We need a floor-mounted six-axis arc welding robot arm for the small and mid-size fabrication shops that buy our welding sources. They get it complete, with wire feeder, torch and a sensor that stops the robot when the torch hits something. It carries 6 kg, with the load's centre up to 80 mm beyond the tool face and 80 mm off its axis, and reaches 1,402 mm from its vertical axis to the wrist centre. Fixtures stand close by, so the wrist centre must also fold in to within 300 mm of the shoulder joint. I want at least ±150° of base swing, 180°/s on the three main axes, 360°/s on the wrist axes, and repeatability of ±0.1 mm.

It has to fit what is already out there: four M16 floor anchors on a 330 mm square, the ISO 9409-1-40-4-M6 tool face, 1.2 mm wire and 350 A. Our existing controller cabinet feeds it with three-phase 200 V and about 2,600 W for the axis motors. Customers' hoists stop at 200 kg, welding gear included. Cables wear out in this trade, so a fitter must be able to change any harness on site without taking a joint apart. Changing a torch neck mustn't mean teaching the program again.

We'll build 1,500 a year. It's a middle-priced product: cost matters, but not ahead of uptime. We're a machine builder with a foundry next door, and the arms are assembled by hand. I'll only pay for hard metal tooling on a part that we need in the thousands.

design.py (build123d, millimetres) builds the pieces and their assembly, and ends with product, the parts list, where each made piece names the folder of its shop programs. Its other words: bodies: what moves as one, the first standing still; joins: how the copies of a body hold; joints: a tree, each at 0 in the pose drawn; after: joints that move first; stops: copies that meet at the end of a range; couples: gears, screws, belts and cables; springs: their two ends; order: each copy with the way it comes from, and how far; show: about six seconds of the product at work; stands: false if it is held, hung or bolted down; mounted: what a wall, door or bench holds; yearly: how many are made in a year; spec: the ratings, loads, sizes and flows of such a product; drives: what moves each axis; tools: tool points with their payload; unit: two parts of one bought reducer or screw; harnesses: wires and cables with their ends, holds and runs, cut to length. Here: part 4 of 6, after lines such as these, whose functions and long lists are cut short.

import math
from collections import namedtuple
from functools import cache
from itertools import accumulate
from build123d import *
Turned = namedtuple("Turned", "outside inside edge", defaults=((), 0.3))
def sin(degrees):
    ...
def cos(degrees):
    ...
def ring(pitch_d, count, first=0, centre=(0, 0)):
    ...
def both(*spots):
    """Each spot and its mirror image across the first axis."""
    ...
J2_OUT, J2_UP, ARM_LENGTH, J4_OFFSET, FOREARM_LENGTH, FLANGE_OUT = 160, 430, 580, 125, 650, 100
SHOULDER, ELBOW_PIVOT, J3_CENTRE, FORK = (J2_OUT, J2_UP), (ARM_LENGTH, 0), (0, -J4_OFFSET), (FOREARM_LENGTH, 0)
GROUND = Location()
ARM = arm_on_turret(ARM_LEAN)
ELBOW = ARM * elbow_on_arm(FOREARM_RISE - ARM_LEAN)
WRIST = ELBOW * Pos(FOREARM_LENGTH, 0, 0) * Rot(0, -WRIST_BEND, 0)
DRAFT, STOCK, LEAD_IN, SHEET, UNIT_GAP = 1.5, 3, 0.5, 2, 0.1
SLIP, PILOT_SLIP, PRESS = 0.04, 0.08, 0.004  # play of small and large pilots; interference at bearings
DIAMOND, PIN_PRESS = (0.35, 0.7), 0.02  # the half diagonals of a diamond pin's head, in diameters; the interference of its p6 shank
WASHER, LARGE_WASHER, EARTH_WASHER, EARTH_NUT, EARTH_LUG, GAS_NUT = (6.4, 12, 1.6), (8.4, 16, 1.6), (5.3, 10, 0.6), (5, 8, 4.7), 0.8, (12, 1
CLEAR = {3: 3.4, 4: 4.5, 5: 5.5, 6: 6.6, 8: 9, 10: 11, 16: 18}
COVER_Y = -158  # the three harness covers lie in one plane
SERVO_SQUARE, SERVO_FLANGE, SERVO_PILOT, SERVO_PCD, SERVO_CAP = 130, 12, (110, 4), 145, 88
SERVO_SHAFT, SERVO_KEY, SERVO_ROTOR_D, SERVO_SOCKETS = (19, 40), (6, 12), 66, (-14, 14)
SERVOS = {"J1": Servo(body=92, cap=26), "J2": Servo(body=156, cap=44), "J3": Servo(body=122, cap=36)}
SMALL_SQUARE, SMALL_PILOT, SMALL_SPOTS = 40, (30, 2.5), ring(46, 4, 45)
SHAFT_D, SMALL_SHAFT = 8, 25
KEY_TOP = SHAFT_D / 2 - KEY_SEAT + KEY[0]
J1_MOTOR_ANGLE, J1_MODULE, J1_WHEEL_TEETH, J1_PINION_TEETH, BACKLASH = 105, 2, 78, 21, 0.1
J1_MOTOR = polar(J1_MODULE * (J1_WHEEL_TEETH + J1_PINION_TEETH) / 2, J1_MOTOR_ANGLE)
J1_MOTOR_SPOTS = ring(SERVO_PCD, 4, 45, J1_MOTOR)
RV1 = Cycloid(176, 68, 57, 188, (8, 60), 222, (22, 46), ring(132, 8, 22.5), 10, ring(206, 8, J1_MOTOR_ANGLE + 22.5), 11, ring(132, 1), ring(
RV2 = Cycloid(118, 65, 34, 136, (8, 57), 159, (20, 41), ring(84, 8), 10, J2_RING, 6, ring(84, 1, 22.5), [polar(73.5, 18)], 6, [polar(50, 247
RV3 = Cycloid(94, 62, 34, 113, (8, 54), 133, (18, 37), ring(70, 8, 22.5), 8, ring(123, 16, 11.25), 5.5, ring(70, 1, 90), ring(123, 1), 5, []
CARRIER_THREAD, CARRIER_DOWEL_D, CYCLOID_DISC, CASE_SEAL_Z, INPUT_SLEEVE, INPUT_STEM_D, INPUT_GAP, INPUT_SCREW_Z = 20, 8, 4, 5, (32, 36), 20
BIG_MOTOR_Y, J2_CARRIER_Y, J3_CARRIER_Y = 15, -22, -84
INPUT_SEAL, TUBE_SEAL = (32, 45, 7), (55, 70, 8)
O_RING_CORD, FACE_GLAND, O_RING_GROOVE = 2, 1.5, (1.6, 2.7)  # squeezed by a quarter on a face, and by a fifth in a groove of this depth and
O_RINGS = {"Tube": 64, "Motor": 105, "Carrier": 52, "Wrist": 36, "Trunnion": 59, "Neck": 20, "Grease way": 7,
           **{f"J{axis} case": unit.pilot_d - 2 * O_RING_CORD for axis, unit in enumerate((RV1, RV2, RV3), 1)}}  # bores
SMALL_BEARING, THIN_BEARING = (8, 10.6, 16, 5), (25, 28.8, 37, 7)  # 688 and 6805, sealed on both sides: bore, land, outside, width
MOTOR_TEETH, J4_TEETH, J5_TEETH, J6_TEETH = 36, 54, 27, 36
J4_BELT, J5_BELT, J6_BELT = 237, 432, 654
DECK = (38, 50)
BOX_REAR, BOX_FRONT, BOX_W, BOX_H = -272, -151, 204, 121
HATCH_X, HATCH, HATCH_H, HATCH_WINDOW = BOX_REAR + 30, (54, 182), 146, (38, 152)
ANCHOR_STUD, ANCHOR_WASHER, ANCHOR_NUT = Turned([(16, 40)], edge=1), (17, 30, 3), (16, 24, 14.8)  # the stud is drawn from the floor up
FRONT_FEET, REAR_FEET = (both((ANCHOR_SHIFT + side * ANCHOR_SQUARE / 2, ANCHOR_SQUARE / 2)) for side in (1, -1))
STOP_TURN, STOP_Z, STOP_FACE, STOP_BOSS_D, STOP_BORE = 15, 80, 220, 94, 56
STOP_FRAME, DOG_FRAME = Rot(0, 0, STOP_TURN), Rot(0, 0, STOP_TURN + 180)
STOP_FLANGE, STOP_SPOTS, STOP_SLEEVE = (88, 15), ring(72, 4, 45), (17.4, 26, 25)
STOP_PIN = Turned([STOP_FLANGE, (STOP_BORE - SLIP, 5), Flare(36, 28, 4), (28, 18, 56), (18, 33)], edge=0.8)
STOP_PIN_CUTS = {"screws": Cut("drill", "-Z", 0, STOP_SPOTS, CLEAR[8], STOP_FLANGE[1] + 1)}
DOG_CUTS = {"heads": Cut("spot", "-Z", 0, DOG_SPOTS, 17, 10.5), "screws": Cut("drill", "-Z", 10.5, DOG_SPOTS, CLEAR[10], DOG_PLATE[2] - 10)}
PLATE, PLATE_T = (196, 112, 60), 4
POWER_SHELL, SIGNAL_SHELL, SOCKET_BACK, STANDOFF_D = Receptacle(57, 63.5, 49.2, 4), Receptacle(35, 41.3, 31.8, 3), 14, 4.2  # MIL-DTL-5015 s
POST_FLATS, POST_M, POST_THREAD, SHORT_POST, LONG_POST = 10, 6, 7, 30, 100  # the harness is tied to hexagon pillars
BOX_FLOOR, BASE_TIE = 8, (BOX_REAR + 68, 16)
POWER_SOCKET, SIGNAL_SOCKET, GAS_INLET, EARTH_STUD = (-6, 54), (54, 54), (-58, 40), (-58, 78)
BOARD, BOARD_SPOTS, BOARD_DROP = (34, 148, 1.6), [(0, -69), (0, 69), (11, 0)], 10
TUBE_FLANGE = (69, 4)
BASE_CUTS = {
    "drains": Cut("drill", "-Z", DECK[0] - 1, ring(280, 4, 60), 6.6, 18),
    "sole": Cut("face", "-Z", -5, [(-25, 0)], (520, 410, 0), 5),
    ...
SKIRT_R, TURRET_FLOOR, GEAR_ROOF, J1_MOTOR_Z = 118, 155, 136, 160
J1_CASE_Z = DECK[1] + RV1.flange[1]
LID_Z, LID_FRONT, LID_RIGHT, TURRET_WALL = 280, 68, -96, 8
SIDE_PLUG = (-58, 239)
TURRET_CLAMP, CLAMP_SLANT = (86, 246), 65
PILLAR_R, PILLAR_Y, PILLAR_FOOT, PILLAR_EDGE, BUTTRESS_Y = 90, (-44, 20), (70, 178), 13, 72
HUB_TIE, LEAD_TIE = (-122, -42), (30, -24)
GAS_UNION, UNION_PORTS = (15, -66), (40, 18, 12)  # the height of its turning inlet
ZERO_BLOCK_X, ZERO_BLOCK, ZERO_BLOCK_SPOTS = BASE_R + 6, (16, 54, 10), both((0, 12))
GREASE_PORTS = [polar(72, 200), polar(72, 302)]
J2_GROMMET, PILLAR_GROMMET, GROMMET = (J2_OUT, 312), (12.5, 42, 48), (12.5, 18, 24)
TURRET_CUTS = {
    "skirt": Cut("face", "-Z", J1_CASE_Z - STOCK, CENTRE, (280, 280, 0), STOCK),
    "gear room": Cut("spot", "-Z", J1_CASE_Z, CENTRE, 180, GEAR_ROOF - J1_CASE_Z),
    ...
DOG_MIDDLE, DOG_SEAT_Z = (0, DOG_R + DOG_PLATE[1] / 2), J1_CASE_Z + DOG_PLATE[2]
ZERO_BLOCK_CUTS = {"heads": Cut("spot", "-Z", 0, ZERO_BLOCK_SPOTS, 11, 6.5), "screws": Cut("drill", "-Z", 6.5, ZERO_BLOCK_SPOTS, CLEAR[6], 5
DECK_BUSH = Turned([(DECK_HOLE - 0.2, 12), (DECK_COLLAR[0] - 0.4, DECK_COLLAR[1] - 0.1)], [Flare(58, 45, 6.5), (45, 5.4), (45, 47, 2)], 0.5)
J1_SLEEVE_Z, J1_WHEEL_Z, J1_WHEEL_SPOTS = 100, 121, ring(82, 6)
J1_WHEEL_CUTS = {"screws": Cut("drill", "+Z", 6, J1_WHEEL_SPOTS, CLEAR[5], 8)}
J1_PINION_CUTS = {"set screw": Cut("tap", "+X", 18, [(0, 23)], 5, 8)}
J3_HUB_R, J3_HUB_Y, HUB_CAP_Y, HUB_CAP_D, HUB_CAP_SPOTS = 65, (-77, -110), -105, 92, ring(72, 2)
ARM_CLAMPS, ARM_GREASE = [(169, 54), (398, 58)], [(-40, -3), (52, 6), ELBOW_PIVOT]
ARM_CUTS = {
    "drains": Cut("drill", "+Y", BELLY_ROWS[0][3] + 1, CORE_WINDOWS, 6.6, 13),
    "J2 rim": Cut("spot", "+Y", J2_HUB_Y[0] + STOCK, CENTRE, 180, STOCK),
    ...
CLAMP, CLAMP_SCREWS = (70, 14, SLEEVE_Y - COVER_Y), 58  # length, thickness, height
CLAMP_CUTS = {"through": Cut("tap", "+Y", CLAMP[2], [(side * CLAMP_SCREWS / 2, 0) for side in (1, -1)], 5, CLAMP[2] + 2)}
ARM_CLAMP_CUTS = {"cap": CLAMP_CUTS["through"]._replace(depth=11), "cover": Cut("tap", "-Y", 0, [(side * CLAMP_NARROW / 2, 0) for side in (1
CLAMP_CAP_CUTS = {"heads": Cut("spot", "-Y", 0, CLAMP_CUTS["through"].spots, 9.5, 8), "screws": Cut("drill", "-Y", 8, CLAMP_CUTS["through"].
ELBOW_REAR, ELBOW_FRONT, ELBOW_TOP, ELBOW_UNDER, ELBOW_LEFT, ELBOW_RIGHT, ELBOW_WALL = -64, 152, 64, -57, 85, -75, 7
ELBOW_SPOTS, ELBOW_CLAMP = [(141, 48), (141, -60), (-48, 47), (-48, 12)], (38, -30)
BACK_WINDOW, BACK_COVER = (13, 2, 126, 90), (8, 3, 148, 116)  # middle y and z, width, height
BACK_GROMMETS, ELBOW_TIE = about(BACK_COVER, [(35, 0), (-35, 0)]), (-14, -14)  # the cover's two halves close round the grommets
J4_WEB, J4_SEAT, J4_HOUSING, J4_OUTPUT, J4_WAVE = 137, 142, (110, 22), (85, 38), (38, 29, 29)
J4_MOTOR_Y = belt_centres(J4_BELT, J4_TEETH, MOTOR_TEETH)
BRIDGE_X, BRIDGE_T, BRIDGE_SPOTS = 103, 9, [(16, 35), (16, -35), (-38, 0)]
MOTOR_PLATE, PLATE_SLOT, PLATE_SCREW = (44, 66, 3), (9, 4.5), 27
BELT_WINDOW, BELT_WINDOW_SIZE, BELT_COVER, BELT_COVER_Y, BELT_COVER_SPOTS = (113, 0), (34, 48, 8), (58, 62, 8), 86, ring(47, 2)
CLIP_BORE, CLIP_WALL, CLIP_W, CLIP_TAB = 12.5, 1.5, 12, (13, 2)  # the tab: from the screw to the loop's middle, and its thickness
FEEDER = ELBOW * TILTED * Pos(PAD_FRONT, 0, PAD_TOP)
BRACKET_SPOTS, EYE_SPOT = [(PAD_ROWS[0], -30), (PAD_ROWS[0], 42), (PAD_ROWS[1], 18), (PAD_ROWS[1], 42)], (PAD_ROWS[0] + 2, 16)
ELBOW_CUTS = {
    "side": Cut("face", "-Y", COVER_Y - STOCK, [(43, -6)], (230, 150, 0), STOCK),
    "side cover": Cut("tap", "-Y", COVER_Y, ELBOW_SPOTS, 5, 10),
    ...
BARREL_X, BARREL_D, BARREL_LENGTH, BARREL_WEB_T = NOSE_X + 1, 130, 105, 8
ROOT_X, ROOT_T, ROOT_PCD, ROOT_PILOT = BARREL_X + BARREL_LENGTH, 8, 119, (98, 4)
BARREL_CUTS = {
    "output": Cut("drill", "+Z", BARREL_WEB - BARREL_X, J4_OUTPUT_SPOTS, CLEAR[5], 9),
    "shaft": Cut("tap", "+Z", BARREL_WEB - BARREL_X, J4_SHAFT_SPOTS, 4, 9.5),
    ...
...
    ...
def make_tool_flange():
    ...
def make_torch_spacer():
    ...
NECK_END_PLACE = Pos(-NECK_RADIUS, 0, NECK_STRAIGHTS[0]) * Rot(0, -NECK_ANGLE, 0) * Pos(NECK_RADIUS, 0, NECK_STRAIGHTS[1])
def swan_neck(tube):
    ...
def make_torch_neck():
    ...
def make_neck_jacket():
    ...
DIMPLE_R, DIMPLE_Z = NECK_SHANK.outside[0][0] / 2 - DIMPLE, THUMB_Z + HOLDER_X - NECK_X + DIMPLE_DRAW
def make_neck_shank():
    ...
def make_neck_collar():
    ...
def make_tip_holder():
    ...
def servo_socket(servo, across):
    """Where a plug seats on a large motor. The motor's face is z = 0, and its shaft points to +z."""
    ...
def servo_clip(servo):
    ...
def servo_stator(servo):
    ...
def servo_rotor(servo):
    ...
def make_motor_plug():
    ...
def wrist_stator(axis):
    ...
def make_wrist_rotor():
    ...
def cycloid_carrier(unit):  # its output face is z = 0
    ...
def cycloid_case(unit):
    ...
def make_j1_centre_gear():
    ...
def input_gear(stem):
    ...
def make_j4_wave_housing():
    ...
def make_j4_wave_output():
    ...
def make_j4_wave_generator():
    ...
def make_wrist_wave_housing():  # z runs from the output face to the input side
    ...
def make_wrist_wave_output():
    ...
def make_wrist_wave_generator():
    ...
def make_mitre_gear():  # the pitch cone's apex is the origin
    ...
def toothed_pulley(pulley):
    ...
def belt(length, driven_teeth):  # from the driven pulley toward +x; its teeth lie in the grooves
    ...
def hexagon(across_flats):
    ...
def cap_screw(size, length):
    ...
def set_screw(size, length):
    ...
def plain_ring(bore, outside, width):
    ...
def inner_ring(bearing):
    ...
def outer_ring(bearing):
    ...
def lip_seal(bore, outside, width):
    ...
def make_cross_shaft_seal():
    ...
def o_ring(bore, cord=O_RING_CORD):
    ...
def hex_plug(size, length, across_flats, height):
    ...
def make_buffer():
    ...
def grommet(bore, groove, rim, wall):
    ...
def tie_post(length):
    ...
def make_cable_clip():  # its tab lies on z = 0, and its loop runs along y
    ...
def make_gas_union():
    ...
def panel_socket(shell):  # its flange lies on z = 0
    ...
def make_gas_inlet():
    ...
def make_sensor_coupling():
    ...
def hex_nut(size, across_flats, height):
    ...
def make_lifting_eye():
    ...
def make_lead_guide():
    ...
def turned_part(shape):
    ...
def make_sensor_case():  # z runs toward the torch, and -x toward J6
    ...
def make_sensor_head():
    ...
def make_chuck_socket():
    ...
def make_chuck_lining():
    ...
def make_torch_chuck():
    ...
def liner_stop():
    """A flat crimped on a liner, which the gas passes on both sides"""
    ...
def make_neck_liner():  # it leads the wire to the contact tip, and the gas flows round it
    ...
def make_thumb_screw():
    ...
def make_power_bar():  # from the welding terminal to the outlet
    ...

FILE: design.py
def make_feeder_frame():
    (x0, x1), (y0, y1), (z0, z1), (half, eaves, ridge) = FEEDER_X, FEEDER_Y, FEEDER_Z, HOOD
    rear, front, ledge = KNOB_X[0] - LEVER_PAD[0] / 2 - 2, KNOB_X[1] + LEVER_PAD[0] / 2 + 2, SPRING_Z - LEVER_PAD[1]
    heel_stop = ROLL_Z[1] + LEVER_HEEL[0] * sin(LEVER_LIFT) + LEVER_HEEL[1] * cos(LEVER_LIFT)
    with BuildPart() as frame:
        add(prism(rounded([(x0, z0, 2), (x1, z0, 2), (x1, z1, 20), (x0, z1, 8)]), "Y", y1, FEEDER_WEB))
        add(prism(oblong(x0, x0 + FEEDER_RIB[0], z0, z1 - 6, 2), "Y", FEEDER_WEB, FEEDER_RIB[1], edge=1.5))
        sill = [(x0, z0, 2), (x1, z0, 2), (x1, TERMINAL_BLOCK[1], 4), (x1 - TERMINAL_BLOCK[0], TERMINAL_BLOCK[1], 6), (x1 - TERMINAL_BLOCK[0], FEEDER_SILL, 6), (x0, FEEDER_SILL, 4)]
        add(prism(rounded(sill), "Y", FEEDER_WEB, y0, edge=1.5))
        for side in (-1, 1):
            inner, outer = DRIVE_X + side * HOOD_SEAM / 2, DRIVE_X + side * half
            add(prism(rounded([(inner, eaves, 4), (outer, eaves, 4), (outer, ridge, 10), (inner, ridge, 4)]), "Y", y1, y0, edge=3))
            add(rod(HOOD_PINS[0], "Y", y0, y0 + 3, (DRIVE_X + side * (HOOD_PINS[0] + 1), HOOD_PINS[1])), mode=Mode.SUBTRACT)
        for x in KNOB_X:
            add(rod(POST_BOSS[0], "Z", ledge, POST_BOSS[1], (x, WIRE_Y - 3), edge=8))
            add(prism(oblong(x - POST_SLOT / 2, x + POST_SLOT / 2, ledge, 2 * ridge, 1.5), "Y", y0, BAY_Y), mode=Mode.SUBTRACT)
        add(OUTLET * rod(38, "Z", -6, -14))
        add([prism(wrapped([(x, z, ROLL_BAY) for z in ROLL_Z]), "Y", y0, BAY_Y) for x in ROLL_X], mode=Mode.SUBTRACT)
        add(prism(oblong(*ROLL_X, ROLL_Z[0] - 17, ROLL_Z[1] + 6), "Y", y0, BAY_Y), mode=Mode.SUBTRACT)
        add(prism(oblong(rear, front, ROLL_Z[1] - LEVER_HEEL[1] - 1, heel_stop, 1.5), "Y", BAY_Y, BAY_Y + LEVER_T + UNIT_GAP), mode=Mode.SUBTRACT)
        add(prism(centred((DRIVE_X, WIRE_Z), 26, 8, 2), "Y", WIRE_Y - ROLL[1] / 2, y1))  # centre guide
        for x in PIVOT_X:
            add(rod(LEVER_PIN, "Y", y1, BAY_Y - UNIT_GAP, (x, ROLL_Z[1])))
            add(rod(LEVER_PIN + 2, "Y", BAY_Y - UNIT_GAP, BAY_Y - 2, (x, ROLL_Z[1])))
        add(rod(WORM_CASE[0], "Y", y1, WORM_CASE[1], FEED_MOTOR_AT[::2], edge=6))
        add(rod(20, "X", x0, x0 - 16, (WIRE_Y, WIRE_Z), edge=1))  # inlet for the wire conduit
        add(FEED_MOTOR_PLACE * rod(FEED_NECK_D, "Z", -30, 0))
        add(GAS_PORT * rod(10, "Z", 0, GAS_NIPPLE))
        add(make_power_bar(), mode=Mode.SUBTRACT)
        gas_x, gas_y, gas_z = GAS_PORT.position  # the gas comes in round the liner, ahead of its seal
        for drilling in (GAS_PORT * rod(4, "Z", 0, GAS_NIPPLE), rod(5, "Y", gas_y + 3, WIRE_Y - 3, (gas_x, gas_z)), rod(4, "Z", gas_z, WIRE_Z, (gas_x, WIRE_Y)),
                         OUTLET * rod(LINER_BORE, "Z", 0, -LINER_SEAT), OUTLET * rod(GAS_GALLERY[0], "Z", *GAS_GALLERY[1:], edge=1.2), rod(3, "X", x0 - 16, KNOB_X[1], (WIRE_Y, WIRE_Z))):
            add(drilling, mode=Mode.SUBTRACT)
        add(rod(FEED_SHAFT[0] + UNIT_GAP, "Y", BAY_Y, BAY_Y + FEED_SHAFT[1], (DRIVE_X, ROLL_Z[0])), mode=Mode.SUBTRACT)
        add(rod(50 + 2 * UNIT_GAP, "Y", BAY_Y + FEED_SHAFT[1] - 10 - 2 * UNIT_GAP, BAY_Y + FEED_SHAFT[1], (DRIVE_X, ROLL_Z[0])), mode=Mode.SUBTRACT)
        add([rod(ROLL_AXLE[1], "Y", BAY_Y, BAY_Y + LEVER_T, (x, ROLL_Z[0])) for x in ROLL_X], mode=Mode.SUBTRACT)
        add([rod(6, "Z", ledge, ledge - 9, (x, WIRE_Y)) for x in KNOB_X], mode=Mode.SUBTRACT)
        add([rod(6, "Z", z0, z0 + 11, spot) for spot in FEEDER_SPOTS], mode=Mode.SUBTRACT)
        add([rod(4, "Y", y0, y0 + 8, spot) for spot in GUARD_SPOTS], mode=Mode.SUBTRACT)
    return frame.part


def make_feed_motor():
    diameter, height, z = BRUSH_CAP
    with BuildPart() as motor:
        revolve(half_section(FEED_MOTOR), Axis.Z)
        add([rod(diameter, "X", 0, side * (FEED_MOTOR_D / 2 + height), (0, z), edge=1) for side in (1, -1)])
    return motor.part


def cut_teeth(teeth):
    """Cuts the teeth of a feeder gear in the part that is being built."""
    gap = prism(tooth_gap(FEED_MODULE, teeth, BACKLASH), "Z", 0, ROLL_GEAR)
    add([Rot(0, 0, 360 * k / teeth) * gap for k in range(teeth)], mode=Mode.SUBTRACT)


def make_feed_pinion():  # with the gear motor's shaft and worm wheel
    with BuildPart() as pinion:
        Cylinder(FEED_MODULE * (FEED_PINION_TEETH / 2 + 1), ROLL_GEAR - 1, align=STANDING)
        cut_teeth(FEED_PINION_TEETH)
        add(rod(FEED_SHAFT[0], "Z", 0, -FEED_SHAFT[1]))
        add(rod(50, "Z", 10 - FEED_SHAFT[1], -FEED_SHAFT[1]))
    return pinion.part


def make_feed_roll():
    (diameter, width), groove = ROLL, 0.6
    rim = [(diameter, width / 2 - groove), (diameter, diameter - 1.4, groove), (diameter - 1.4, diameter, groove), (diameter, width / 2 - groove)]
    with BuildPart() as roll:
        revolve(half_section(Turned([(FEED_MODULE * (ROLL_TEETH + 2), ROLL_GEAR - 1), (30, 1), *rim], [(ROLL_AXLE[0], ROLL_GEAR + width)], 0.2)), Axis.Z)
        cut_teeth(ROLL_TEETH)
    return roll.part


def make_roll_axle():
    journal, size, length = ROLL_AXLE
    shoulder = ROLL_GEAR + ROLL[1] + 2 * UNIT_GAP
    with BuildPart() as axle:
        revolve(Pos(0, 0, -length) * half_section(Turned([(size, length), (journal - SLIP, shoulder), (14, 7)])), Axis.Z)
        add(prism(hexagon(5), "Z", shoulder + 7, shoulder + 3), mode=Mode.SUBTRACT)
    return axle.part


def make_pressure_arm():  # x runs from the pivot to the spring, and the roll stands on z = 0
    (heel, half), (pad, height), end = LEVER_HEEL, LEVER_PAD, LEVER_SPRING + LEVER_PAD[0] / 2
    edge = [(-half, half, 6), (heel, half, 0), (heel + 14, height / 2, 0), (end, height / 2, 0)]
    with BuildPart() as arm:
        extrude(rounded(edge + [(u, -v, r) for u, v, r in edge[::-1]]), -LEVER_T)
        extrude(centred((LEVER_SPRING, 0), pad, height), BAY_Y - WIRE_Y + pad / 2)
        add(rod(7, "Y", -height, height, (LEVER_SPRING, BAY_Y - WIRE_Y)), mode=Mode.SUBTRACT)
        add([rod(LEVER_PIN + SLIP, "Z", 0, -LEVER_T), rod(ROLL_AXLE[1], "Z", 0, -LEVER_T, (LEVER_ROLL, 0))], mode=Mode.SUBTRACT)
    return arm.part


def make_pressure_spring():
    return plain_ring(PRESSURE_SPRING.outer - 2 * PRESSURE_SPRING.wire, PRESSURE_SPRING.outer, PRESSURE_SPRING.fitted)

def make_pressure_knob():  # it bears on its spring at z = 0
    with BuildPart() as knob:
        revolve(Pos(0, 0, -KNOB_SKIRT) * half_section(KNOB), Axis.Z)
        add([rod(4, "Z", 13, 35, spot) for spot in ring(25, 10, 18)], mode=Mode.SUBTRACT)
        add(rod(6, "Z", 0, -KNOB_STUD, edge=0.5))
    return knob.part


def make_feeder_outlet():
    with BuildPart() as outlet:
        extrude(hexagon(30), 16)
        Cylinder(13, OUTLET_LENGTH, align=STANDING)
        add(rod(CABLE_STUD[0], "Z", OUTLET_LENGTH, OUTLET_LENGTH - 14), mode=Mode.SUBTRACT)
        Hole(LINER_BORE / 2)
    return outlet.part


def make_cable_liner():  # it runs on through the hose package to the neck's liner
    plug = LINER_SEAT + OUTLET_LENGTH - CABLE_STUD[1]
    length = plug + sum(step[-1] for step in CABLE_END.outside)
    with BuildPart() as liner:
        revolve(half_section(Turned([*LINER_HEAD, (LINER[1], length - sum(step[1] for step in LINER_HEAD))], [(4, LINER[0], 3), (LINER[0], length - 3)], 0.2)), Axis.Z)
        add(Pos(0, 0, plug - LINER_STOP[2]) * liner_stop())
    return liner.part


def make_terminal_cap():
    with BuildPart() as cap:
        revolve(half_section(TERMINAL_CAP), Axis.Z)
        extrude(oblong(-TERMINAL_SLOT, 0, -TERMINAL_SLOT / 2, TERMINAL_SLOT / 2), TERMINAL_CAP.inside[0][1], mode=Mode.SUBTRACT)
    return cap.part


def make_gas_valve():
    (x0, y), (x1, _) = VALVE_SPOTS
    with BuildPart() as valve:
        extrude(oblong(x0 - 6, x1 + 6, y - 12, y + 12, 3), 3)
        add(prism(oblong(x0 + 6, x1 - 6, y - 12, y + 12, 2), "Z", 0, 58, edge=2))
        add(rod(10, "X", *VALVE_PORTS, (VALVE_Y, VALVE_Z)))
        add(prism(Pos(VALVE_Y, VALVE_Z) * hexagon(14), "X", VALVE_PORTS[1] - 30, VALVE_PORTS[1] - 8))
        add(rod(4, "X", *VALVE_PORTS, (VALVE_Y, VALVE_Z)), mode=Mode.SUBTRACT)
        add([rod(CLEAR[4], "Z", 0, 3, spot) for spot in VALVE_SPOTS], mode=Mode.SUBTRACT)
    return valve.part


# ================================================================ where the units stand
def seats(frame, cut, lift=0):
    """A place over each spot of a feature, lifted off its mouth."""
    return [frame * facing(cut.way, cut.level, spot) * Pos(0, 0, lift) for spot in cut.spots]


def spread(frame, way, level, spots):
    return [frame * facing(way, level, spot) for spot in spots]


def radial(frame, radius, z):
    return frame * facing("+X", radius, (0, z))


FLIP = Rot(180, 0, 0)
ALONG_X = Rot(0, 90, 0) * Rot(0, 0, 180)  # z along the link, x up
PLATE_AT = Location(Plane.YZ.offset(BOX_REAR - PLATE_T))
SOCKETS_AT = [facing("-X", BOX_REAR - PLATE_T, spot) for spot in (POWER_SOCKET, SIGNAL_SOCKET, GAS_INLET, EARTH_STUD)]
EARTH_NUT_AT = facing("+X", BOX_REAR + EARTH_WASHER[2], EARTH_STUD)
ANCHORS_AT = seats(GROUND, BASE_CUTS["anchor heads"], -BASE_CUTS["anchor heads"].depth)
BONDS_AT = seats(GROUND, BASE_CUTS["bond"]) + seats(ARM, ARM_CUTS["bond"])  # each lug lies on bare metal, under a toothed washer
STOP_PIN_AT, DOG_AT = STOP_FRAME * facing("-Y", STOP_FACE + STOP_FLANGE[1], (0, STOP_Z)), DOG_FRAME * Pos(*DOG_MIDDLE, J1_CASE_Z)
UNION_AT = Pos(*GAS_UNION, TURRET_FLOOR) * Rot(0, 0, -60)
BOX_LID_AT = Pos(HATCH_X, 0, HATCH_H)
BOARD_AT = BOX_LID_AT * Pos(0, 0, SHEET - BOARD_DROP) * FLIP
J1_UNIT = Pos(0, 0, DECK[1])
J1_GEAR_SPIN = Rot(0, 0, J1_MOTOR_ANGLE)
J1_SERVO = facing("-Z", J1_MOTOR_Z, J1_MOTOR, 180)
J1_PINION_AT = Pos(*J1_MOTOR, J1_MOTOR_Z - SERVO_SHAFT[1]) * J1_GEAR_SPIN
J2_SERVO = facing("-Y", BIG_MOTOR_Y, SHOULDER)
J2_UNIT = ARM * facing("-Y", J2_CARRIER_Y)
J3_SERVO = ELBOW * facing("-Y", BIG_MOTOR_Y, J3_CENTRE)
J3_UNIT = ELBOW * facing("+Y", J3_CARRIER_Y, J3_CENTRE)
INPUTS_AT = [servo * Pos(0, 0, INPUT_GAP) for servo in (J2_SERVO, J3_SERVO)]
# Power plug and encoder plug of each large motor, turned toward their cables.
PLUGS_AT = [place * servo_socket(servo, across) * Rot(0, 0, 90) for place, servo in zip((J1_SERVO, J2_SERVO, J3_SERVO), SERVOS.values()) for across in SERVO_SOCKETS]
CLIPS_AT = seats(ELBOW, ELBOW_CUTS["clip"]) + seats(J3_SERVO, servo_clip(SERVOS["J3"])) + seats(J1_SERVO, servo_clip(SERVOS["J1"]))
COVER_PLANE = Location(side_plane(COVER_Y))
CLAMPS_AT = [frame * Pos(x, COVER_Y, z) * Rot(0, 90 - heading, 0) for frame, (x, z), heading in
             ((GROUND, TURRET_CLAMP, CLAMP_SLANT), (ARM, ARM_CLAMPS[0], 0), (ARM, ARM_CLAMPS[1], 0), (ELBOW, ELBOW_CLAMP, CLAMP_SLANT))]
CLAMP_CAPS_AT = [place * Pos(0, 2 * CLAMP[2], 0) * FLIP for place in CLAMPS_AT]
J4_UNIT = ELBOW * facing("+X", J4_SEAT)
J4_PULLEY_AT = J4_UNIT * Pos(0, 0, -J4_WAVE[2])
BARREL_AT = ELBOW * facing("+X", BARREL_X)
WRIST_MOTORS_AT = [ELBOW * facing("+X", BRIDGE_X - MOTOR_PLATE[2], (J4_MOTOR_Y, 0)),
                   ELBOW * facing("-Y", -MOTOR_SEAT_Y, (J5_MOTOR_X, 0)),
                   ELBOW * facing("+Y", MOTOR_SEAT_Y, (J6_MOTOR_X, 0))]
WRIST_STATORS_AT = [place * Rot(0, 0, spin) for place, spin in zip(WRIST_MOTORS_AT, (0, 0, 180))]
MOTOR_PULLEYS_AT = [place * Pos(0, 0, SMALL_SHAFT - MOTOR_PULLEY.grooves[1]) for place in WRIST_MOTORS_AT]
J5_UNIT = ELBOW * facing("-Y", -WRIST_SEAT_Y, FORK)
J5_OUTPUT = WRIST * facing("-Y", -WRIST_SEAT_Y)
J5_PULLEY_AT = ELBOW * facing("-Y", -PULLEY_Y, FORK)
J6_UNIT = WRIST * Pos(J6_OUTPUT_X, 0, 0) * ALONG_X * FLIP
TOOL_FLANGE_AT = WRIST * facing("+X", J6_OUTPUT_X - TOOL_FLANGE.outside[0][1])
TRUNNION_AT = WRIST * facing("+Y", BEVEL_BACK)
BEVELS_AT = [WRIST * facing("+Y", 0, spin=180 / BEVEL_TEETH), WRIST * ALONG_X]
J6_PULLEY_AT = BEVELS_AT[0] * Pos(0, 0, PULLEY_Y)
SHAFTS_AT = [J5_UNIT * Pos(0, 0, WAVE_HUB[1] - J5_SHAFT.outside[0][1]), *(place * Pos(0, 0, BEVEL_SHAFT_END) for place in BEVELS_AT)]  # J5, cross and J6
KEYS_AT = [place * Pos(0, 0, z) for place, keys in zip(SHAFTS_AT, (J5_SHAFT_KEYS, CROSS_SHAFT_KEYS, J6_SHAFT_KEYS)) for z in keys]
SMALL_BEARINGS_AT = [TRUNNION_AT, WRIST * facing("+Y", PULLEY_Y - SMALL_BEARING[3]), WRIST * facing("+X", BEVEL_BACK)]
THIN_BEARINGS_AT = [ELBOW * facing("+X", BRIDGE_X + BRIDGE_T - THIN_BEARING[3]), WRIST * facing("+Y", CHEEK_SEAT_Y)]
NECK_AT = WRIST * Pos(NECK_X, 0, TORCH_OFFSET) * ALONG_X
SENSOR_AT = NECK_AT * Pos(0, 0, SENSOR_X - NECK_X)
CHUCK_AT = NECK_AT * Pos(0, 0, HOLDER_X - NECK_X)
TIP_HOLDER_AT = NECK_AT * NECK_END_PLACE * Pos(0, 0, -NECK_THREAD)
NOZZLE_AT, INSULATOR_AT = (TIP_HOLDER_AT * Pos(0, 0, z) for z in (NOZZLE_Z, INSULATOR_Z))
CABLE_PIN_AT, BOOT_AT = SENSOR_AT * Pos(0, 0, CABLE_STUD[1]) * FLIP, SENSOR_AT * FLIP
CABLE_END_AT = FEEDER * OUTLET * Pos(0, 0, OUTLET_LENGTH - CABLE_STUD[1])
CABLE_GUARD_AT = CABLE_END_AT * Pos(0, 0, sum(step[-1] for step in CABLE_END.outside[:-1]))
GUIDE_AT = FEEDER * Pos(*GUIDE_SPOT, BRACKET_T)
FEEDER_WASHERS_AT = spread(FEEDER, "-Z", BRACKET_T + FEEDER_SINK, FEEDER_SPOTS) + spread(FEEDER, "+Z", BRACKET_T + PAD_T, PAD_SPOTS)
AXLES_AT = spread(FEEDER, "-Y", BAY_Y, [(x, z) for z in ROLL_Z for x in ROLL_X])  # the lower pair, then the upper
ROLLS_AT = [place * Pos(0, 0, UNIT_GAP) * Rot(0, 0, 180 / ROLL_TEETH * (k < 2)) for k, place in enumerate(AXLES_AT)]
FEED_PINION_AT = FEEDER * facing("-Y", BAY_Y - UNIT_GAP, (DRIVE_X, ROLL_Z[0]))
LEVERS_AT = [FEEDER * facing("-Y", BAY_Y, (x, ROLL_Z[1]), spin) for x, spin in zip(PIVOT_X, (180, 0))]
SPRINGS_AT = [FEEDER * Pos(x, WIRE_Y, SPRING_Z) for x in KNOB_X]
TERMINAL_AT, LINER_AT = FEEDER * facing("-Y", FEEDER_Y[0] - TERMINAL_COLLAR[1], WELD_TERMINAL), FEEDER * OUTLET * Pos(0, 0, -LINER_SEAT)
HUB_CAP_AT = ARM * facing("-Y", HUB_CAP_Y, ELBOW_PIVOT)
COUPLING_AT, COVER_GROMMETS_AT = seats(ELBOW, ELBOW_CUTS["sensor coupling"])[0], spread(ELBOW, "-X", ELBOW_REAR - SHEET, BACK_GROMMETS)
BUFFERS_AT = [seats(ARM, ARM_CUTS[f"{name} buffer"])[0] for name in ("J2", "J3", "back")] + seats(ELBOW, ELBOW_CUTS["buffer"])

# name: thread, length, the body that carries them, places
SCREWS = {
    "Connector plate screw": (5, 12, "base", seats(GROUND, BASE_CUTS["plate"], PLATE_T)),
    **{f"{name} socket screw": (shell.m, 8, "base", spread(place, "+Z", 3, socket_spots((0, 0), shell)))
       for name, place, shell in zip(("Power", "Signal"), SOCKETS_AT, (POWER_SHELL, SIGNAL_SHELL))},
    "Earth screw": (5, 16, "base", SOCKETS_AT[3:]),
    **{f"{name} bond screw": (5, 10, body, [place * Pos(0, 0, EARTH_LUG + EARTH_WASHER[2])]) for name, body, place in zip(("Base", "Arm"), ("base", "lower arm"), BONDS_AT)},
    "Stop pin screw": (8, 35, "base", seats(STOP_PIN_AT, STOP_PIN_CUTS["screws"])),
    "Stop dog screw": (10, 30, "turret", seats(DOG_AT, DOG_CUTS["screws"])),
    "Box lid screw": (5, 10, "base", seats(GROUND, BASE_CUTS["lid"], SHEET)),
    "Board screw": (3, 8, "base", spread(BOARD_AT, "+Z", BOARD[2], BOARD_SPOTS)),
    "J1 carrier screw": (10, 25, "base", seats(GROUND, BASE_CUTS["carrier"])),
    "J1 case screw": (10, 40, "turret", seats(GROUND, TURRET_CUTS["J1 case"], RV1.flange[1] - RV1.flange[0])),
    "J1 wheel screw": (5, 16, "J1 centre gear", seats(Pos(0, 0, J1_WHEEL_Z) * J1_GEAR_SPIN, J1_WHEEL_CUTS["screws"])),
    "J1 motor screw": (8, 25, "turret", spread(GROUND, "+Z", J1_MOTOR_Z + SERVO_FLANGE, J1_MOTOR_SPOTS)),
    "Zero block screw": (6, 12, "turret", seats(GROUND, TURRET_CUTS["zero block"], ZERO_BLOCK[2] - ZERO_BLOCK_CUTS["heads"].depth)),
    "Turret lid screw": (5, 10, "turret", seats(GROUND, TURRET_CUTS["lid"], SHEET)),
    "Turret cover screw": (5, 10, "turret", seats(GROUND, TURRET_CUTS["side cover"], SHEET)),
    "Turret clamp screw": (5, 10, "turret", spread(CLAMPS_AT[0], "-Y", -SHEET, CLAMP_CUTS["through"].spots)),
    "Turret clamp cap screw": (5, 25, "turret", seats(CLAMP_CAPS_AT[0], CLAMP_CAP_CUTS["screws"])),
    "J2 carrier screw": (10, 35, "turret", seats(GROUND, TURRET_CUTS["J2 carrier"])),
    "J2 motor screw": (8, 25, "turret", seats(GROUND, TURRET_CUTS["J2 motor"], SERVO_FLANGE)),
    "J2 case screw": (6, 40, "lower arm", seats(ARM, ARM_CUTS["J2 ring"], WASHER[2])),
    "Arm cover screw": (5, 10, "lower arm", seats(ARM, ARM_CUTS["cover"], SHEET)),
    "Arm clamp screw": (5, 10, "lower arm", [place for clamp in CLAMPS_AT[1:3] for place in seats(clamp, ARM_CLAMP_CUTS["cover"], SHEET)]),
    "Arm clamp cap screw": (5, 25, "lower arm", [place for cap in CLAMP_CAPS_AT[1:3] for place in seats(cap, CLAMP_CAP_CUTS["screws"])]),
    "J3 carrier screw": (8, 30, "lower arm", seats(ARM, ARM_CUTS["J3 ring"], LARGE_WASHER[2])),
    "Hub cap screw": (5, 10, "lower arm", seats(ARM, ARM_CUTS["hub cap"], SHEET)),
    "J3 case screw": (5, 30, "elbow", seats(ELBOW, ELBOW_CUTS["J3 case"], RV3.flange[1] - RV3.flange[0])),
    "J3 motor screw": (8, 25, "elbow", seats(ELBOW, ELBOW_CUTS["J3 motor"], SERVO_FLANGE)),
    "Elbow cover screw": (5, 10, "elbow", seats(ELBOW, ELBOW_CUTS["side cover"], SHEET)),
    "Elbow clamp screw": (5, 10, "elbow", spread(CLAMPS_AT[3], "-Y", -SHEET, CLAMP_CUTS["through"].spots)),
    "Elbow clamp cap screw": (5, 25, "elbow", seats(CLAMP_CAPS_AT[3], CLAMP_CAP_CUTS["screws"])),
    "Back cover screw": (5, 10, "elbow", seats(ELBOW, ELBOW_CUTS["back cover"], SHEET)),
    "Belt cover screw": (4, 10, "elbow", seats(ELBOW, ELBOW_CUTS["belt cover"], SHEET)),
    **{f"{axis} clip screw": (5, 10, body, [place * Pos(0, 0, CLIP_TAB[1]) for place in clips]) for axis, body, clips in (("J1", "turret", CLIPS_AT[2:]), ("J3", "elbow", CLIPS_AT[:2]))},
    **{f"{axis} gauge screw": (3, 5, body, [place for cut, turn in threads for place in seats(frame * turn, cut)])
       for axis, body, frame, threads in (("J2", "lower arm", ARM, J2_GAUGE), ("J3", "elbow", ELBOW, J3_GAUGE))},
    "J4 housing screw": (4, 30, "elbow", seats(ELBOW, ELBOW_CUTS["J4 housing"], J4_HOUSING[1])),
    "Bridge screw": (4, 16, "elbow", seats(ELBOW, ELBOW_CUTS["bridge"], BRIDGE_T)),
    "J4 output screw": (5, 16, "forearm", seats(BARREL_AT, BARREL_CUTS["output"])),
    "J4 shaft screw": (4, 12, "forearm", seats(BARREL_AT, BARREL_CUTS["shaft"], J4_SHAFT.outside[-1][1])),
    "Forearm root screw": (5, 16, "forearm", seats(BARREL_AT, BARREL_CUTS["forearm"], ROOT_T)),
    "J5 housing screw": (3, 14, "forearm", seats(ELBOW, FOREARM_CUTS["cheek -Y"], WAVE_FLANGE[2] - WAVE_FLANGE[1])),
    "Bearing cap screw": (3, 14, "forearm", seats(ELBOW, FOREARM_CUTS["cheek +Y"], BEARING_CAP.outside[1][1])),
    "Right cover screw": (4, 12, "forearm", seats(ELBOW, FOREARM_CUTS["cover -Y"], COVER_FLANGE)),
    "Left cover screw": (4, 12, "forearm", seats(ELBOW, FOREARM_CUTS["cover +Y"], COVER_FLANGE)),
    "J5 output screw": (3, 14, "wrist", seats(WRIST, WRIST_CUTS["J5 output heads"], -WRIST_CUTS["J5 output heads"].depth)),
    "Trunnion screw": (4, 14, "wrist", seats(TRUNNION_AT, TRUNNION_CUTS["screws"])),
    "J6 housing screw": (3, 20, "wrist", seats(WRIST * facing("+X", J6_CAP_X), J6_CAP_CUTS["screws"])),
    "J6 output screw": (3, 8, "flange", seats(TOOL_FLANGE_AT, TOOL_FLANGE_CUTS["output"])),
    "Tool screw": (6, 30, "flange", spread(WRIST, "+X", MOUNT_X + MOUNT_T, TOOL_SPOTS)),
    "Saddle screw": (6, 20, "flange", seats(WRIST, SADDLE_CUTS["bracket"], MOUNT_T)),
    "Sensor screw": (5, 45, "flange", seats(WRIST, SADDLE_CUTS["sensor"], MOUNT_T)),
    "Bracket screw": (6, 20, "elbow", spread(FEEDER, "+Z", BRACKET_T, BRACKET_SPOTS)),
    "Insulating plate screw": (6, 20, "elbow", spread(FEEDER, "+Z", BRACKET_T + PAD_T + WASHER[2], PAD_SPOTS)),
    "Feeder screw": (6, 20, "elbow", spread(FEEDER, "-Z", BRACKET_T + FEEDER_SINK - WASHER[2], FEEDER_SPOTS)),
    "Valve screw": (4, 8, "elbow", spread(FEEDER, "+Z", BRACKET_T + 3, VALVE_SPOTS)),
    "Guide screw": (4, 8, "elbow", spread(FEEDER, "+Z", BRACKET_T + GUIDE_TAB[1], [GUIDE_SPOT])),
    "Guard screw": (4, 8, "elbow", spread(FEEDER, "-Y", FEEDER_Y[0] - SHEET, GUARD_SPOTS)),
}
for axis, body, place in zip(("J4", "J5", "J6"), ("elbow", "forearm", "forearm"), WRIST_MOTORS_AT):
    SCREWS[f"{axis} motor screw"] = (3, 8, body, spread(place, "+Z", MOTOR_PLATE[2], SMALL_SPOTS))
    SCREWS[f"{axis} tension screw"] = (4, 10, body, spread(place, *(("-Z", 0) if axis == "J4" else ("+Z", MOTOR_PLATE[2])), both((0, PLATE_SCREW))))
# name: thread, length, the body that carries it, the hub's place, the radius that its tip bears at, its height on the hub
# Keys carry the torque, and these only keep the hubs in place. They, and the screws of reducers, wheel and motors, go in with thread-locker, which is no join in the list
SET_SCREWS = {
    "Pinion set screw": (5, 6, "J1 rotor", J1_PINION_AT, SERVO_KEY[1], J1_PINION_CUTS["set screw"].spots[0][1]),
    "J2 input set screw": (4, 4, "J2 rotor", INPUTS_AT[0], SERVO_KEY[1], INPUT_SCREW_Z),
    "J3 input set screw": (4, 4, "J3 rotor", INPUTS_AT[1], SERVO_KEY[1], INPUT_SCREW_Z),
    **{f"J{k} motor set screw": (3, 12, f"J{k} rotor", place, KEY_TOP, MOTOR_PULLEY.screw.spots[0][1]) for k, place in enumerate(MOTOR_PULLEYS_AT, 4)},
    "J4 pulley set screw": (3, 5, "J4 input", J4_PULLEY_AT * Rot(0, 0, 90), J4_WAVE[0] / 2 - 0.5, J4_PULLEY.screw.spots[0][1]),
    "J5 pulley set screw": (3, 5, "J5 input", J5_PULLEY_AT, KEY_TOP, J5_PULLEY.screw.spots[0][1]),
    "J6 pulley set screw": (3, 6, "cross shaft", J6_PULLEY_AT, KEY_TOP, J6_PULLEY.screw.spots[0][1]),
    "Cross gear set screw": (3, 4, "cross shaft", BEVELS_AT[0], KEY_TOP, BEVEL_SCREW),
    "J6 gear set screw": (3, 4, "J6 input", BEVELS_AT[1], KEY_TOP, BEVEL_SCREW),
}


def dowels(body, host, frame, cut, length, sunk=None):
    """Pins that are pressed into the reamed holes of a feature, to their floor unless `sunk` says how far."""
    return cut.size, length, body, seats(frame, cut, -(sunk or cut.depth)), f"{host}-1"


def clocking_pin(body, host, frame, cut, pilot=(0, 0), length=None):
    """A diamond pin beside a pilot. Its relieved sides look toward the pilot and away from it, so it fixes only the angle."""
    size, length, _, (place,), host = dowels(body, host, frame, cut, length or 2 * cut.depth)
    centre = (place.inverse() * frame * facing(cut.way, cut.level, pilot)).position
    return size, length, body, [place * Rot(0, 0, math.degrees(math.atan2(centre.Y, centre.X)))], host


DIAMOND_PINS = {
    "J1 carrier dowel": clocking_pin("base", "Base", GROUND, BASE_CUTS["dowel"]),
    "J1 case dowel": clocking_pin("turret", "Turret", GROUND, TURRET_CUTS["J1 dowel"]),
    "J2 carrier dowel": clocking_pin("turret", "Turret", GROUND, TURRET_CUTS["J2 dowel"], SHOULDER),
    "J2 case dowel": clocking_pin("lower arm", "Lower arm", ARM, ARM_CUTS["J2 dowel"]),
    "J3 carrier dowel": clocking_pin("lower arm", "Lower arm", ARM, ARM_CUTS["J3 dowel"], ELBOW_PIVOT),
    "J3 case dowel": clocking_pin("elbow", "Elbow", ELBOW, ELBOW_CUTS["J3 dowel"], J3_CENTRE),
    "J4 output dowel": clocking_pin("forearm", "Forearm barrel", BARREL_AT, BARREL_CUTS["output dowel"]),
    "Forearm root dowel": clocking_pin("forearm", "Forearm barrel", BARREL_AT, BARREL_CUTS["forearm dowel"], length=12),
}
DOWELS = DIAMOND_PINS | {
    "Saddle dowel": dowels("flange", "Sensor saddle", WRIST, SADDLE_CUTS["dowels"], SADDLE_DOWEL[1], (SADDLE_DOWEL[1] + SADDLE_TOP - MOUNT_LEG) / 2),
}

def diamond_pin(size, length):
    """Its shank is round; its head is a slip fit, and is ground down to two lands."""
    across, along = (share * size for share in DIAMOND)
    with BuildPart() as pin:
        add(turned_part(Turned([(size + PIN_PRESS, length)], edge=size / 10)))
        with BuildSketch(Plane.XY.offset(length / 2)):
            Circle(size)
            Circle((size - SLIP) / 2, mode=Mode.SUBTRACT)
        extrude(amount=length / 2, mode=Mode.SUBTRACT)
        with BuildSketch(Plane.XY.offset(length / 2)):
            Circle(size)
            Polygon((across, 0), (0, along), (-across, 0), (0, -along), mode=Mode.SUBTRACT)
        extrude(amount=length / 2, mode=Mode.SUBTRACT)
    return pin.part


def pins(name):
    size, length, _, places, _ = DOWELS[name]
    pin = diamond_pin(size, length) if name in DIAMOND_PINS else turned_part(Turned([(size, length)], edge=size / 10))
    return [place * pin for place in places]


def screw_places(name):
    if name not in SET_SCREWS:
        return (SCREWS | DOWELS)[name][3]
    _, length, _, hub, radius, height = SET_SCREWS[name]
    return [radial(hub, radius + length, height)]


def screws(name):
    screw = cap_screw(*SCREWS[name][:2]) if name in SCREWS else set_screw(*SET_SCREWS[name][:2])
    return [place * screw for place in screw_places(name)]


if __name__ == "__main__":
    motor_plug, forearm_cover, sleeve_clamp, arm_sleeve_clamp, clamp_cap = make_motor_plug(), make_forearm_cover(), make_sleeve_clamp(), make_arm_sleeve_clamp(), make_clamp_cap()
    key, wrist_rotor, motor_plate, motor_pulley, mitre_gear = parallel_key(), make_wrist_rotor(), make_motor_plate(), toothed_pulley(MOTOR_PULLEY), make_mitre_gear()
    wave_housing, wave_output, wave_generator = make_wrist_wave_housing(), make_wrist_wave_output(), make_wrist_wave_generator()
    input_seal, buffer, grease_plug = lip_seal(*INPUT_SEAL), make_buffer(), hex_plug(8, 8, 11, 5)
    feed_roll, pressure_knob, cover_grommet, long_post, short_post = make_feed_roll(), make_pressure_knob(), grommet(*GROMMET, SHEET), tie_post(LONG_POST), tie_post(SHORT_POST)
    washer, carrier_o_ring, earth_nut = plain_ring(*WASHER), o_ring(O_RINGS["Carrier"]), hex_nut(*EARTH_NUT)
    roll_axle, pressure_arm, back_cover = make_roll_axle(), make_pressure_arm(), make_elbow_back_cover()
    assembly = Compound(children=[
        GROUND * make_base(),  # Base-1
        *[place * turned_part(ANCHOR_STUD) for place in spread(GROUND, "+Z", 0, FRONT_FEET + REAR_FEET)],  # Anchor stud
        *[place * plain_ring(*ANCHOR_WASHER) for place in ANCHORS_AT],  # Anchor washer
        *[place * Pos(0, 0, ANCHOR_WASHER[2]) * hex_nut(*ANCHOR_NUT) for place in ANCHORS_AT],  # Anchor nut
        PLATE_AT * make_connector_plate(),  # Connector plate-1
        SOCKETS_AT[0] * panel_socket(POWER_SHELL),  # Power socket-1
        SOCKETS_AT[1] * panel_socket(SIGNAL_SHELL),  # Signal socket-1
        SOCKETS_AT[2] * make_gas_inlet(),  # Gas inlet-1
        facing("+X", BOX_REAR, GAS_INLET) * hex_nut(*GAS_NUT),  # Gas inlet nut-1
        *[place * plain_ring(*EARTH_WASHER) for place in (facing("+X", BOX_REAR, EARTH_STUD), *(bond * Pos(0, 0, EARTH_LUG) for bond in BONDS_AT))],  # Earth washer
        *[EARTH_NUT_AT * Pos(0, 0, z) * earth_nut for z in (0, EARTH_NUT[2] + EARTH_LUG)],  # Earth nut
        BOX_LID_AT * make_box_lid(),  # Box lid-1
        *[place * plain_ring(3, STANDOFF_D, BOARD_DROP) for place in spread(BOX_LID_AT, "-Z", SHEET, BOARD_SPOTS)],  # Standoff
        BOARD_AT * make_battery_board(),  # Battery board-1
        Pos(0, 0, DECK[1] - TUBE_FLANGE[1]) * make_j1_cable_tube(),  # J1 cable tube-1
        J1_UNIT * make_tube_liner(),  # Tube liner-1
        Pos(0, 0, BASE_CUTS["bush"].level - DECK_BUSH.outside[0][1]) * make_deck_bush(),  # Deck bush-1
        *[seats(GROUND, cut, -FACE_GLAND / 2)[0] * o_ring(O_RINGS["Grease way"]) for cut in (BASE_CUTS["grease gland"], TURRET_CUTS["J2 grease gland"])],  # Grease way O-ring
        *[seats(GROUND, cut, -1)[0] * set_screw(cut.size, 10) for cut in (BASE_CUTS["outlet plug"], TURRET_CUTS["J2 port plug"])],  # Port plug
        J1_UNIT * cycloid_carrier(RV1),  # J1 reducer carrier-1
        J1_UNIT * cycloid_case(RV1),  # J1 reducer case-1
        J1_UNIT * Pos(0, 0, RV1.flange[1] + CASE_SEAL_Z) * o_ring(O_RINGS["J1 case"]),  # J1 case O-ring-1
        J1_UNIT * Pos(0, 0, -FACE_GLAND / 2) * o_ring(O_RINGS["Tube"]),  # Tube O-ring-1
        J1_SERVO * Pos(0, 0, SERVO_PILOT[1] + FACE_GLAND / 2) * o_ring(O_RINGS["Motor"]),  # Motor O-ring-1
        Pos(0, 0, J1_SLEEVE_Z) * J1_GEAR_SPIN * make_j1_centre_gear(),  # J1 centre gear-1
        Pos(0, 0, J1_WHEEL_Z) * J1_GEAR_SPIN * make_j1_wheel(),  # J1 wheel-1
        J1_PINION_AT * make_j1_pinion(),  # J1 pinion-1
        J1_SERVO * servo_stator(SERVOS["J1"]),  # J1 motor stator-1
        Pos(*J1_MOTOR, J1_MOTOR_Z) * J1_GEAR_SPIN * FLIP * servo_rotor(SERVOS["J1"]),  # J1 motor rotor-1
        GROUND * make_turret(),  # Turret-1
        facing("-Z", GEAR_ROOF + TUBE_SEAL[2]) * lip_seal(*TUBE_SEAL),  # Tube seal-1
        Pos(ZERO_BLOCK_X, 0, TURRET_CUTS["zero block"].level - ZERO_BLOCK[2]) * make_zero_block(),  # Zero block-1
        DOG_AT * make_stop_dog(),  # Stop dog-1
        STOP_PIN_AT * make_stop_pin(),  # Stop pin-1
        STOP_PIN_AT * Pos(0, 0, sum(step[-1] for step in STOP_PIN.outside[:-1])) * plain_ring(*STOP_SLEEVE),  # Stop sleeve-1
        UNION_AT * make_gas_union(),  # Gas union-1
        Pos(0, 0, LID_Z) * make_turret_lid(),  # Turret lid-1
        COVER_PLANE * make_turret_cover(),  # Turret cover-1
        facing("-Y", COVER_Y - SHEET, SIDE_PLUG) * hex_plug(12, 12, 21, 12),  # Breather-1
        facing("+Y", BUTTRESS_Y, J2_GROMMET) * grommet(*PILLAR_GROMMET, 10),  # Pillar grommet-1
        *[place * grease_plug for place in spread(GROUND, "+Z", TURRET_FLOOR, GREASE_PORTS) + seats(ARM, ARM_CUTS["grease"]) + seats(ELBOW, ELBOW_CUTS["grease"])],  # Grease plug
        *[place * motor_plug for place in PLUGS_AT[::2]],  # Power plug
        *[place * motor_plug for place in PLUGS_AT[1::2]],  # Encoder plug
        *[place * sleeve_clamp for place in CLAMPS_AT[::3]],  # Sleeve clamp
        *[place * arm_sleeve_clamp for place in CLAMPS_AT[1:3]],  # Arm sleeve clamp
        *[place * clamp_cap for place in CLAMP_CAPS_AT],  # Clamp cap
        facing("-Y", J2_CARRIER_Y, SHOULDER) * cycloid_carrier(RV2),  # J2 reducer carrier-1
        J2_UNIT * cycloid_case(RV2),  # J2 reducer case-1
        J2_UNIT * Pos(0, 0, RV2.flange[1] + CASE_SEAL_Z) * o_ring(O_RINGS["J2 case"]),  # J2 case O-ring-1
        *[seats(frame, cut, -FACE_GLAND / 2)[0] * carrier_o_ring for frame, cut in ((GROUND, TURRET_CUTS["J2 O-ring"]), (ARM, ARM_CUTS["J3 O-ring"]))],  # Carrier O-ring
        INPUTS_AT[0] * input_gear(58),  # J2 input gear-1
        J2_SERVO * servo_stator(SERVOS["J2"]),  # J2 motor stator-1
        J2_SERVO * servo_rotor(SERVOS["J2"]),  # J2 motor rotor-1
        seats(GROUND, TURRET_CUTS["J2 seal"], -INPUT_SEAL[2])[0] * input_seal,  # Input seal-1
        ARM * make_lower_arm(),  # Lower arm-1
        ARM * COVER_PLANE * make_arm_cover(),  # Arm cover-1
        HUB_CAP_AT * make_hub_cap(),  # Hub cap-1
        *[place * buffer for place in BUFFERS_AT],  # Buffer
        *[place * washer for place in seats(ARM, ARM_CUTS["J2 ring"])],  # J2 case washer
        *[place * plain_ring(*LARGE_WASHER) for place in seats(ARM, ARM_CUTS["J3 ring"])],  # J3 carrier washer
        ARM * facing("+Y", J3_CARRIER_Y, ELBOW_PIVOT) * cycloid_carrier(RV3),  # J3 reducer carrier-1
        J3_UNIT * cycloid_case(RV3),  # J3 reducer case-1
        J3_UNIT * Pos(0, 0, RV3.flange[1] + CASE_SEAL_Z) * o_ring(O_RINGS["J3 case"]),  # J3 case O-ring-1
        INPUTS_AT[1] * input_gear(14),  # J3 input gear-1
        J3_SERVO * servo_stator(SERVOS["J3"]),  # J3 motor stator-1
        J3_SERVO * servo_rotor(SERVOS["J3"]),  # J3 motor rotor-1
        seats(ELBOW, ELBOW_CUTS["J3 seal"], -INPUT_SEAL[2])[0] * input_seal,  # Input seal-2
        ELBOW * make_elbow(),  # Elbow-1
        ELBOW * COVER_PLANE * make_elbow_cover(),  # Elbow cover-1
        *[ELBOW * facing("+X", ELBOW_REAR - SHEET, BACK_COVER[:2], spin) * back_cover for spin in (0, 180)],  # Elbow back cover
        *[place * cover_grommet for place in COVER_GROMMETS_AT],  # Cover grommet
        ELBOW * facing("+Y", BELT_COVER_Y, BELT_WINDOW) * make_belt_cover(),  # Belt cover-1
        *[place * make_cable_clip() for place in CLIPS_AT],  # Cable clip
        COUPLING_AT * make_sensor_coupling(),  # Sensor coupling-1
        *[place * long_post for place in spread(GROUND, "+Z", TURRET_FLOOR, [HUB_TIE]) + spread(ELBOW, "-Y", ELBOW_LEFT - ELBOW_WALL, [ELBOW_TIE])],  # Long tie post
        *[place * short_post for place in (Pos(*BASE_TIE, BOX_FLOOR), ELBOW * Pos(*FORE_TIE, FORE_TIE_BOSS - FORE_H), Pos(*LEAD_TIE, TURRET_FLOOR))],  # Short tie post
        J4_UNIT * make_j4_wave_housing(),  # J4 reducer housing-1
        J4_UNIT * make_j4_wave_output(),  # J4 reducer output-1
        J4_UNIT * make_j4_wave_generator(),  # J4 wave generator-1
        J4_PULLEY_AT * toothed_pulley(J4_PULLEY),  # J4 pulley-1
        J4_PULLEY_AT * Pos(0, 0, J4_PULLEY.grooves[0] + 0.5) * belt(J4_BELT, J4_TEETH),  # J4 belt-1
        ELBOW * facing("+X", BRIDGE_X) * make_j4_bridge(),  # J4 bridge-1
        WRIST_STATORS_AT[0] * wrist_stator("J4"),  # J4 motor stator-1
        WRIST_MOTORS_AT[0] * wrist_rotor,  # J4 motor rotor-1
        WRIST_STATORS_AT[1] * wrist_stator("J5"),  # J5 motor stator-1
        WRIST_MOTORS_AT[1] * wrist_rotor,  # J5 motor rotor-1
        WRIST_STATORS_AT[2] * wrist_stator("J6"),  # J6 motor stator-1
        WRIST_MOTORS_AT[2] * wrist_rotor,  # J6 motor rotor-1
        *[place * motor_plate for place in WRIST_MOTORS_AT],  # Motor plate
        *[place * motor_pulley for place in MOTOR_PULLEYS_AT],  # Motor pulley
        BARREL_AT * make_forearm_barrel(),  # Forearm barrel-1
        seats(BARREL_AT * BARREL_PLUG_TURN, BARREL_PLUG, -0.3)[0] * set_screw(BARREL_PLUG.size, 8),  # Barrel plug-1
        ELBOW * facing("+X", BRIDGE_X) * make_j4_shaft(),  # J4 shaft-1
        *[place * inner_ring(THIN_BEARING) for place in THIN_BEARINGS_AT],  # Support bearing inner ring
        *[place * outer_ring(THIN_BEARING) for place in THIN_BEARINGS_AT],  # Support bearing outer ring
        ELBOW * make_forearm(),  # Forearm-1
        ELBOW * facing("-Y", -FORE_Y) * forearm_cover,  # Forearm cover-1
        ELBOW * facing("+Y", FORE_Y) * forearm_cover,  # Forearm cover-2
        J5_UNIT * wave_housing,  # J5 reducer housing-1
        J5_OUTPUT * wave_output,  # J5 reducer output-1
        J5_UNIT * wave_generator,  # J5 wave generator-1
        J6_UNIT * wave_housing,  # J6 reducer housing-1
        J6_UNIT * Rot(0, 0, J6_OUTPUT_TURN) * wave_output,  # J6 reducer output-1
        J6_UNIT * wave_generator,  # J6 wave generator-1
        SHAFTS_AT[0] * make_j5_shaft(),  # J5 shaft-1
        J5_PULLEY_AT * toothed_pulley(J5_PULLEY),  # J5 pulley-1
        ELBOW * facing("-Y", -BELT_Y, FORK, 180) * belt(J5_BELT, J5_TEETH),  # J5 belt-1
        J6_PULLEY_AT * toothed_pulley(J6_PULLEY),  # J6 pulley-1
        ELBOW * facing("+Y", BELT_Y, FORK, 180) * belt(J6_BELT, J6_TEETH),  # J6 belt-1
        ELBOW * facing("+Y", CHEEK_SEAT_Y - BEARING_CAP.outside[0][1], FORK) * make_bearing_cap(),  # Bearing cap-1
        WRIST * make_wrist(),  # Wrist-1
        seats(WRIST, WRIST_CUTS["grease"])[0] * hex_plug(6, 6, 8, 3),  # Wrist grease plug-1
        TRUNNION_AT * make_trunnion(),  # Trunnion-1
        TRUNNION_AT * Pos(0, 0, SMALL_BEARING[3] + 0.5) * make_cross_shaft_seal(),  # Cross shaft seal-1
        WRIST * facing("+Y", WRIST_SEAT_Y + FACE_GLAND / 2) * o_ring(O_RINGS["Trunnion"]),  # Trunnion O-ring-1
        J5_OUTPUT * Pos(0, 0, -FACE_GLAND / 2) * o_ring(O_RINGS["Wrist"]),  # Wrist O-ring-1
        *[place * inner_ring(SMALL_BEARING) for place in SMALL_BEARINGS_AT],  # Shaft bearing inner ring
        *[place * outer_ring(SMALL_BEARING) for place in SMALL_BEARINGS_AT],  # Shaft bearing outer ring
        SHAFTS_AT[1] * make_cross_shaft(),  # Cross shaft-1
        SHAFTS_AT[2] * make_j6_shaft(),  # J6 shaft-1
        *[place * key for place in KEYS_AT],  # Key
        *[place * mitre_gear for place in BEVELS_AT],  # Mitre gear
        WRIST * facing("+X", J6_CAP_X) * make_j6_cap(),  # J6 cap-1
        TOOL_FLANGE_AT * make_tool_flange(),  # Tool flange-1
        WRIST * facing("+X", FLANGE_OUT - SPACER_PILOT) * make_torch_spacer(),  # Torch spacer-1
        WRIST * facing("+X", FLANGE_OUT - 7, TOOL_DOWEL[0]) * turned_part(Turned([(6, TOOL_DOWEL_LENGTH)], edge=0.6)),  # Tool dowel-1
        WRIST * make_torch_bracket(),  # Torch bracket-1
        WRIST * make_sensor_saddle(),  # Sensor saddle-1
        SENSOR_AT * make_sensor_case(),  # Shock sensor case-1
        SENSOR_AT * Pos(0, 0, SENSOR_CASE[1]) * make_sensor_head(),  # Shock sensor head-1
        radial(SENSOR_AT * Rot(0, 0, SENSOR_SCREW[0]), SENSOR_CASE[0] / 2 - 0.2, SENSOR_SCREW[1]) * set_screw(5, 6),  # Shock sensor screw-1
        CHUCK_AT * make_torch_chuck(),  # Torch chuck-1
        CHUCK_AT * make_chuck_lining(),  # Chuck lining-1
        CHUCK_AT * make_chuck_socket(),  # Chuck socket-1
        radial(CHUCK_AT, DIMPLE_R + DIMPLE_DRAW, THUMB_Z) * make_thumb_screw(),  # Thumb screw-1
        CHUCK_AT * Pos(0, 0, NECK_SEAL_Z) * o_ring(O_RINGS["Neck"]),  # Neck O-ring-1
        NECK_AT * make_neck_shank(),  # Neck shank-1
        NECK_AT * make_torch_neck(),  # Torch neck-1
        NECK_AT * swan_neck(NECK_SLEEVE),  # Neck sleeve-1
        NECK_AT * Pos(0, 0, NECK_SLEEVE.start) * make_neck_collar(),  # Neck collar-1
        NECK_AT * make_neck_jacket(),  # Neck jacket-1
        NECK_AT * make_neck_liner(),  # Neck liner-1
        INSULATOR_AT * turned_part(INSULATOR),  # Torch insulator-1
        INSULATOR_AT * Pos(0, 0, INSULATOR.outside[0][1]) * plain_ring(*INSULATOR_SHELL),  # Insulator shell-1
        TIP_HOLDER_AT * make_tip_holder(),  # Tip holder-1
        seats(TIP_HOLDER_AT, TIP_HOLDER_CUTS["tip"], -CONTACT_TIP.outside[0][1])[0] * turned_part(CONTACT_TIP),  # Contact tip-1
        NOZZLE_AT * turned_part(NOZZLE),  # Gas nozzle-1
        NOZZLE_AT * turned_part(NOZZLE_INSERT),  # Nozzle insert-1
        CABLE_PIN_AT * turned_part(CABLE_PIN),  # Torch cable pin-1
        BOOT_AT * plain_ring(*FERRULE),  # Torch cable ferrule-1
        BOOT_AT * turned_part(BOOT),  # Torch cable boot-1
        CABLE_END_AT * turned_part(CABLE_END),  # Torch cable plug-1
        CABLE_GUARD_AT * turned_part(CABLE_GUARD),  # Torch cable guard-1
        FEEDER * OUTLET * Pos(0, 0, 22) * turned_part(SUPPORT_SLEEVE),  # Support sleeve-1

        FEEDER * make_feeder_bracket(),  # Feeder bracket-1
        FEEDER * Pos(*EYE_SPOT, BRACKET_T) * Rot(0, 0, 45) * make_lifting_eye(),  # Lifting eye-1
        GUIDE_AT * make_lead_guide(),  # Lead guide-1
        FEEDER * Pos(0, 0, BRACKET_T) * make_insulating_plate(),  # Insulating plate-1
        *[place * washer for place in FEEDER_WASHERS_AT],  # Feeder washer
        FEEDER * Pos(0, 0, BRACKET_T) * make_gas_valve(),  # Gas valve-1
        FEEDER * make_feeder_frame(),  # Feeder frame-1
        FEEDER * FEED_MOTOR_PLACE * make_feed_motor(),  # Feed motor-1
        FEEDER * OUTLET * make_feeder_outlet(),  # Feeder outlet-1
        LINER_AT * make_cable_liner(),  # Cable liner-1
        LINER_AT * Pos(0, 0, LINER_HEAD[0][1] + LINER_HEAD[1][1] / 2) * o_ring(*LINER_O_RING),  # Liner O-ring-1
        FEEDER * make_power_bar(),  # Power bar-1
        TERMINAL_AT * plain_ring(*TERMINAL_WASHER),  # Terminal washer-1
        TERMINAL_AT * Pos(0, 0, TERMINAL_WASHER[2]) * hex_nut(*TERMINAL_NUT),  # Terminal nut-1
        TERMINAL_AT * Pos(0, 0, -TERMINAL_COLLAR[1]) * make_terminal_cap(),  # Terminal cap-1
        FEED_PINION_AT * make_feed_pinion(),  # Feed pinion-1
        *[place * feed_roll for place in ROLLS_AT],  # Feed roll
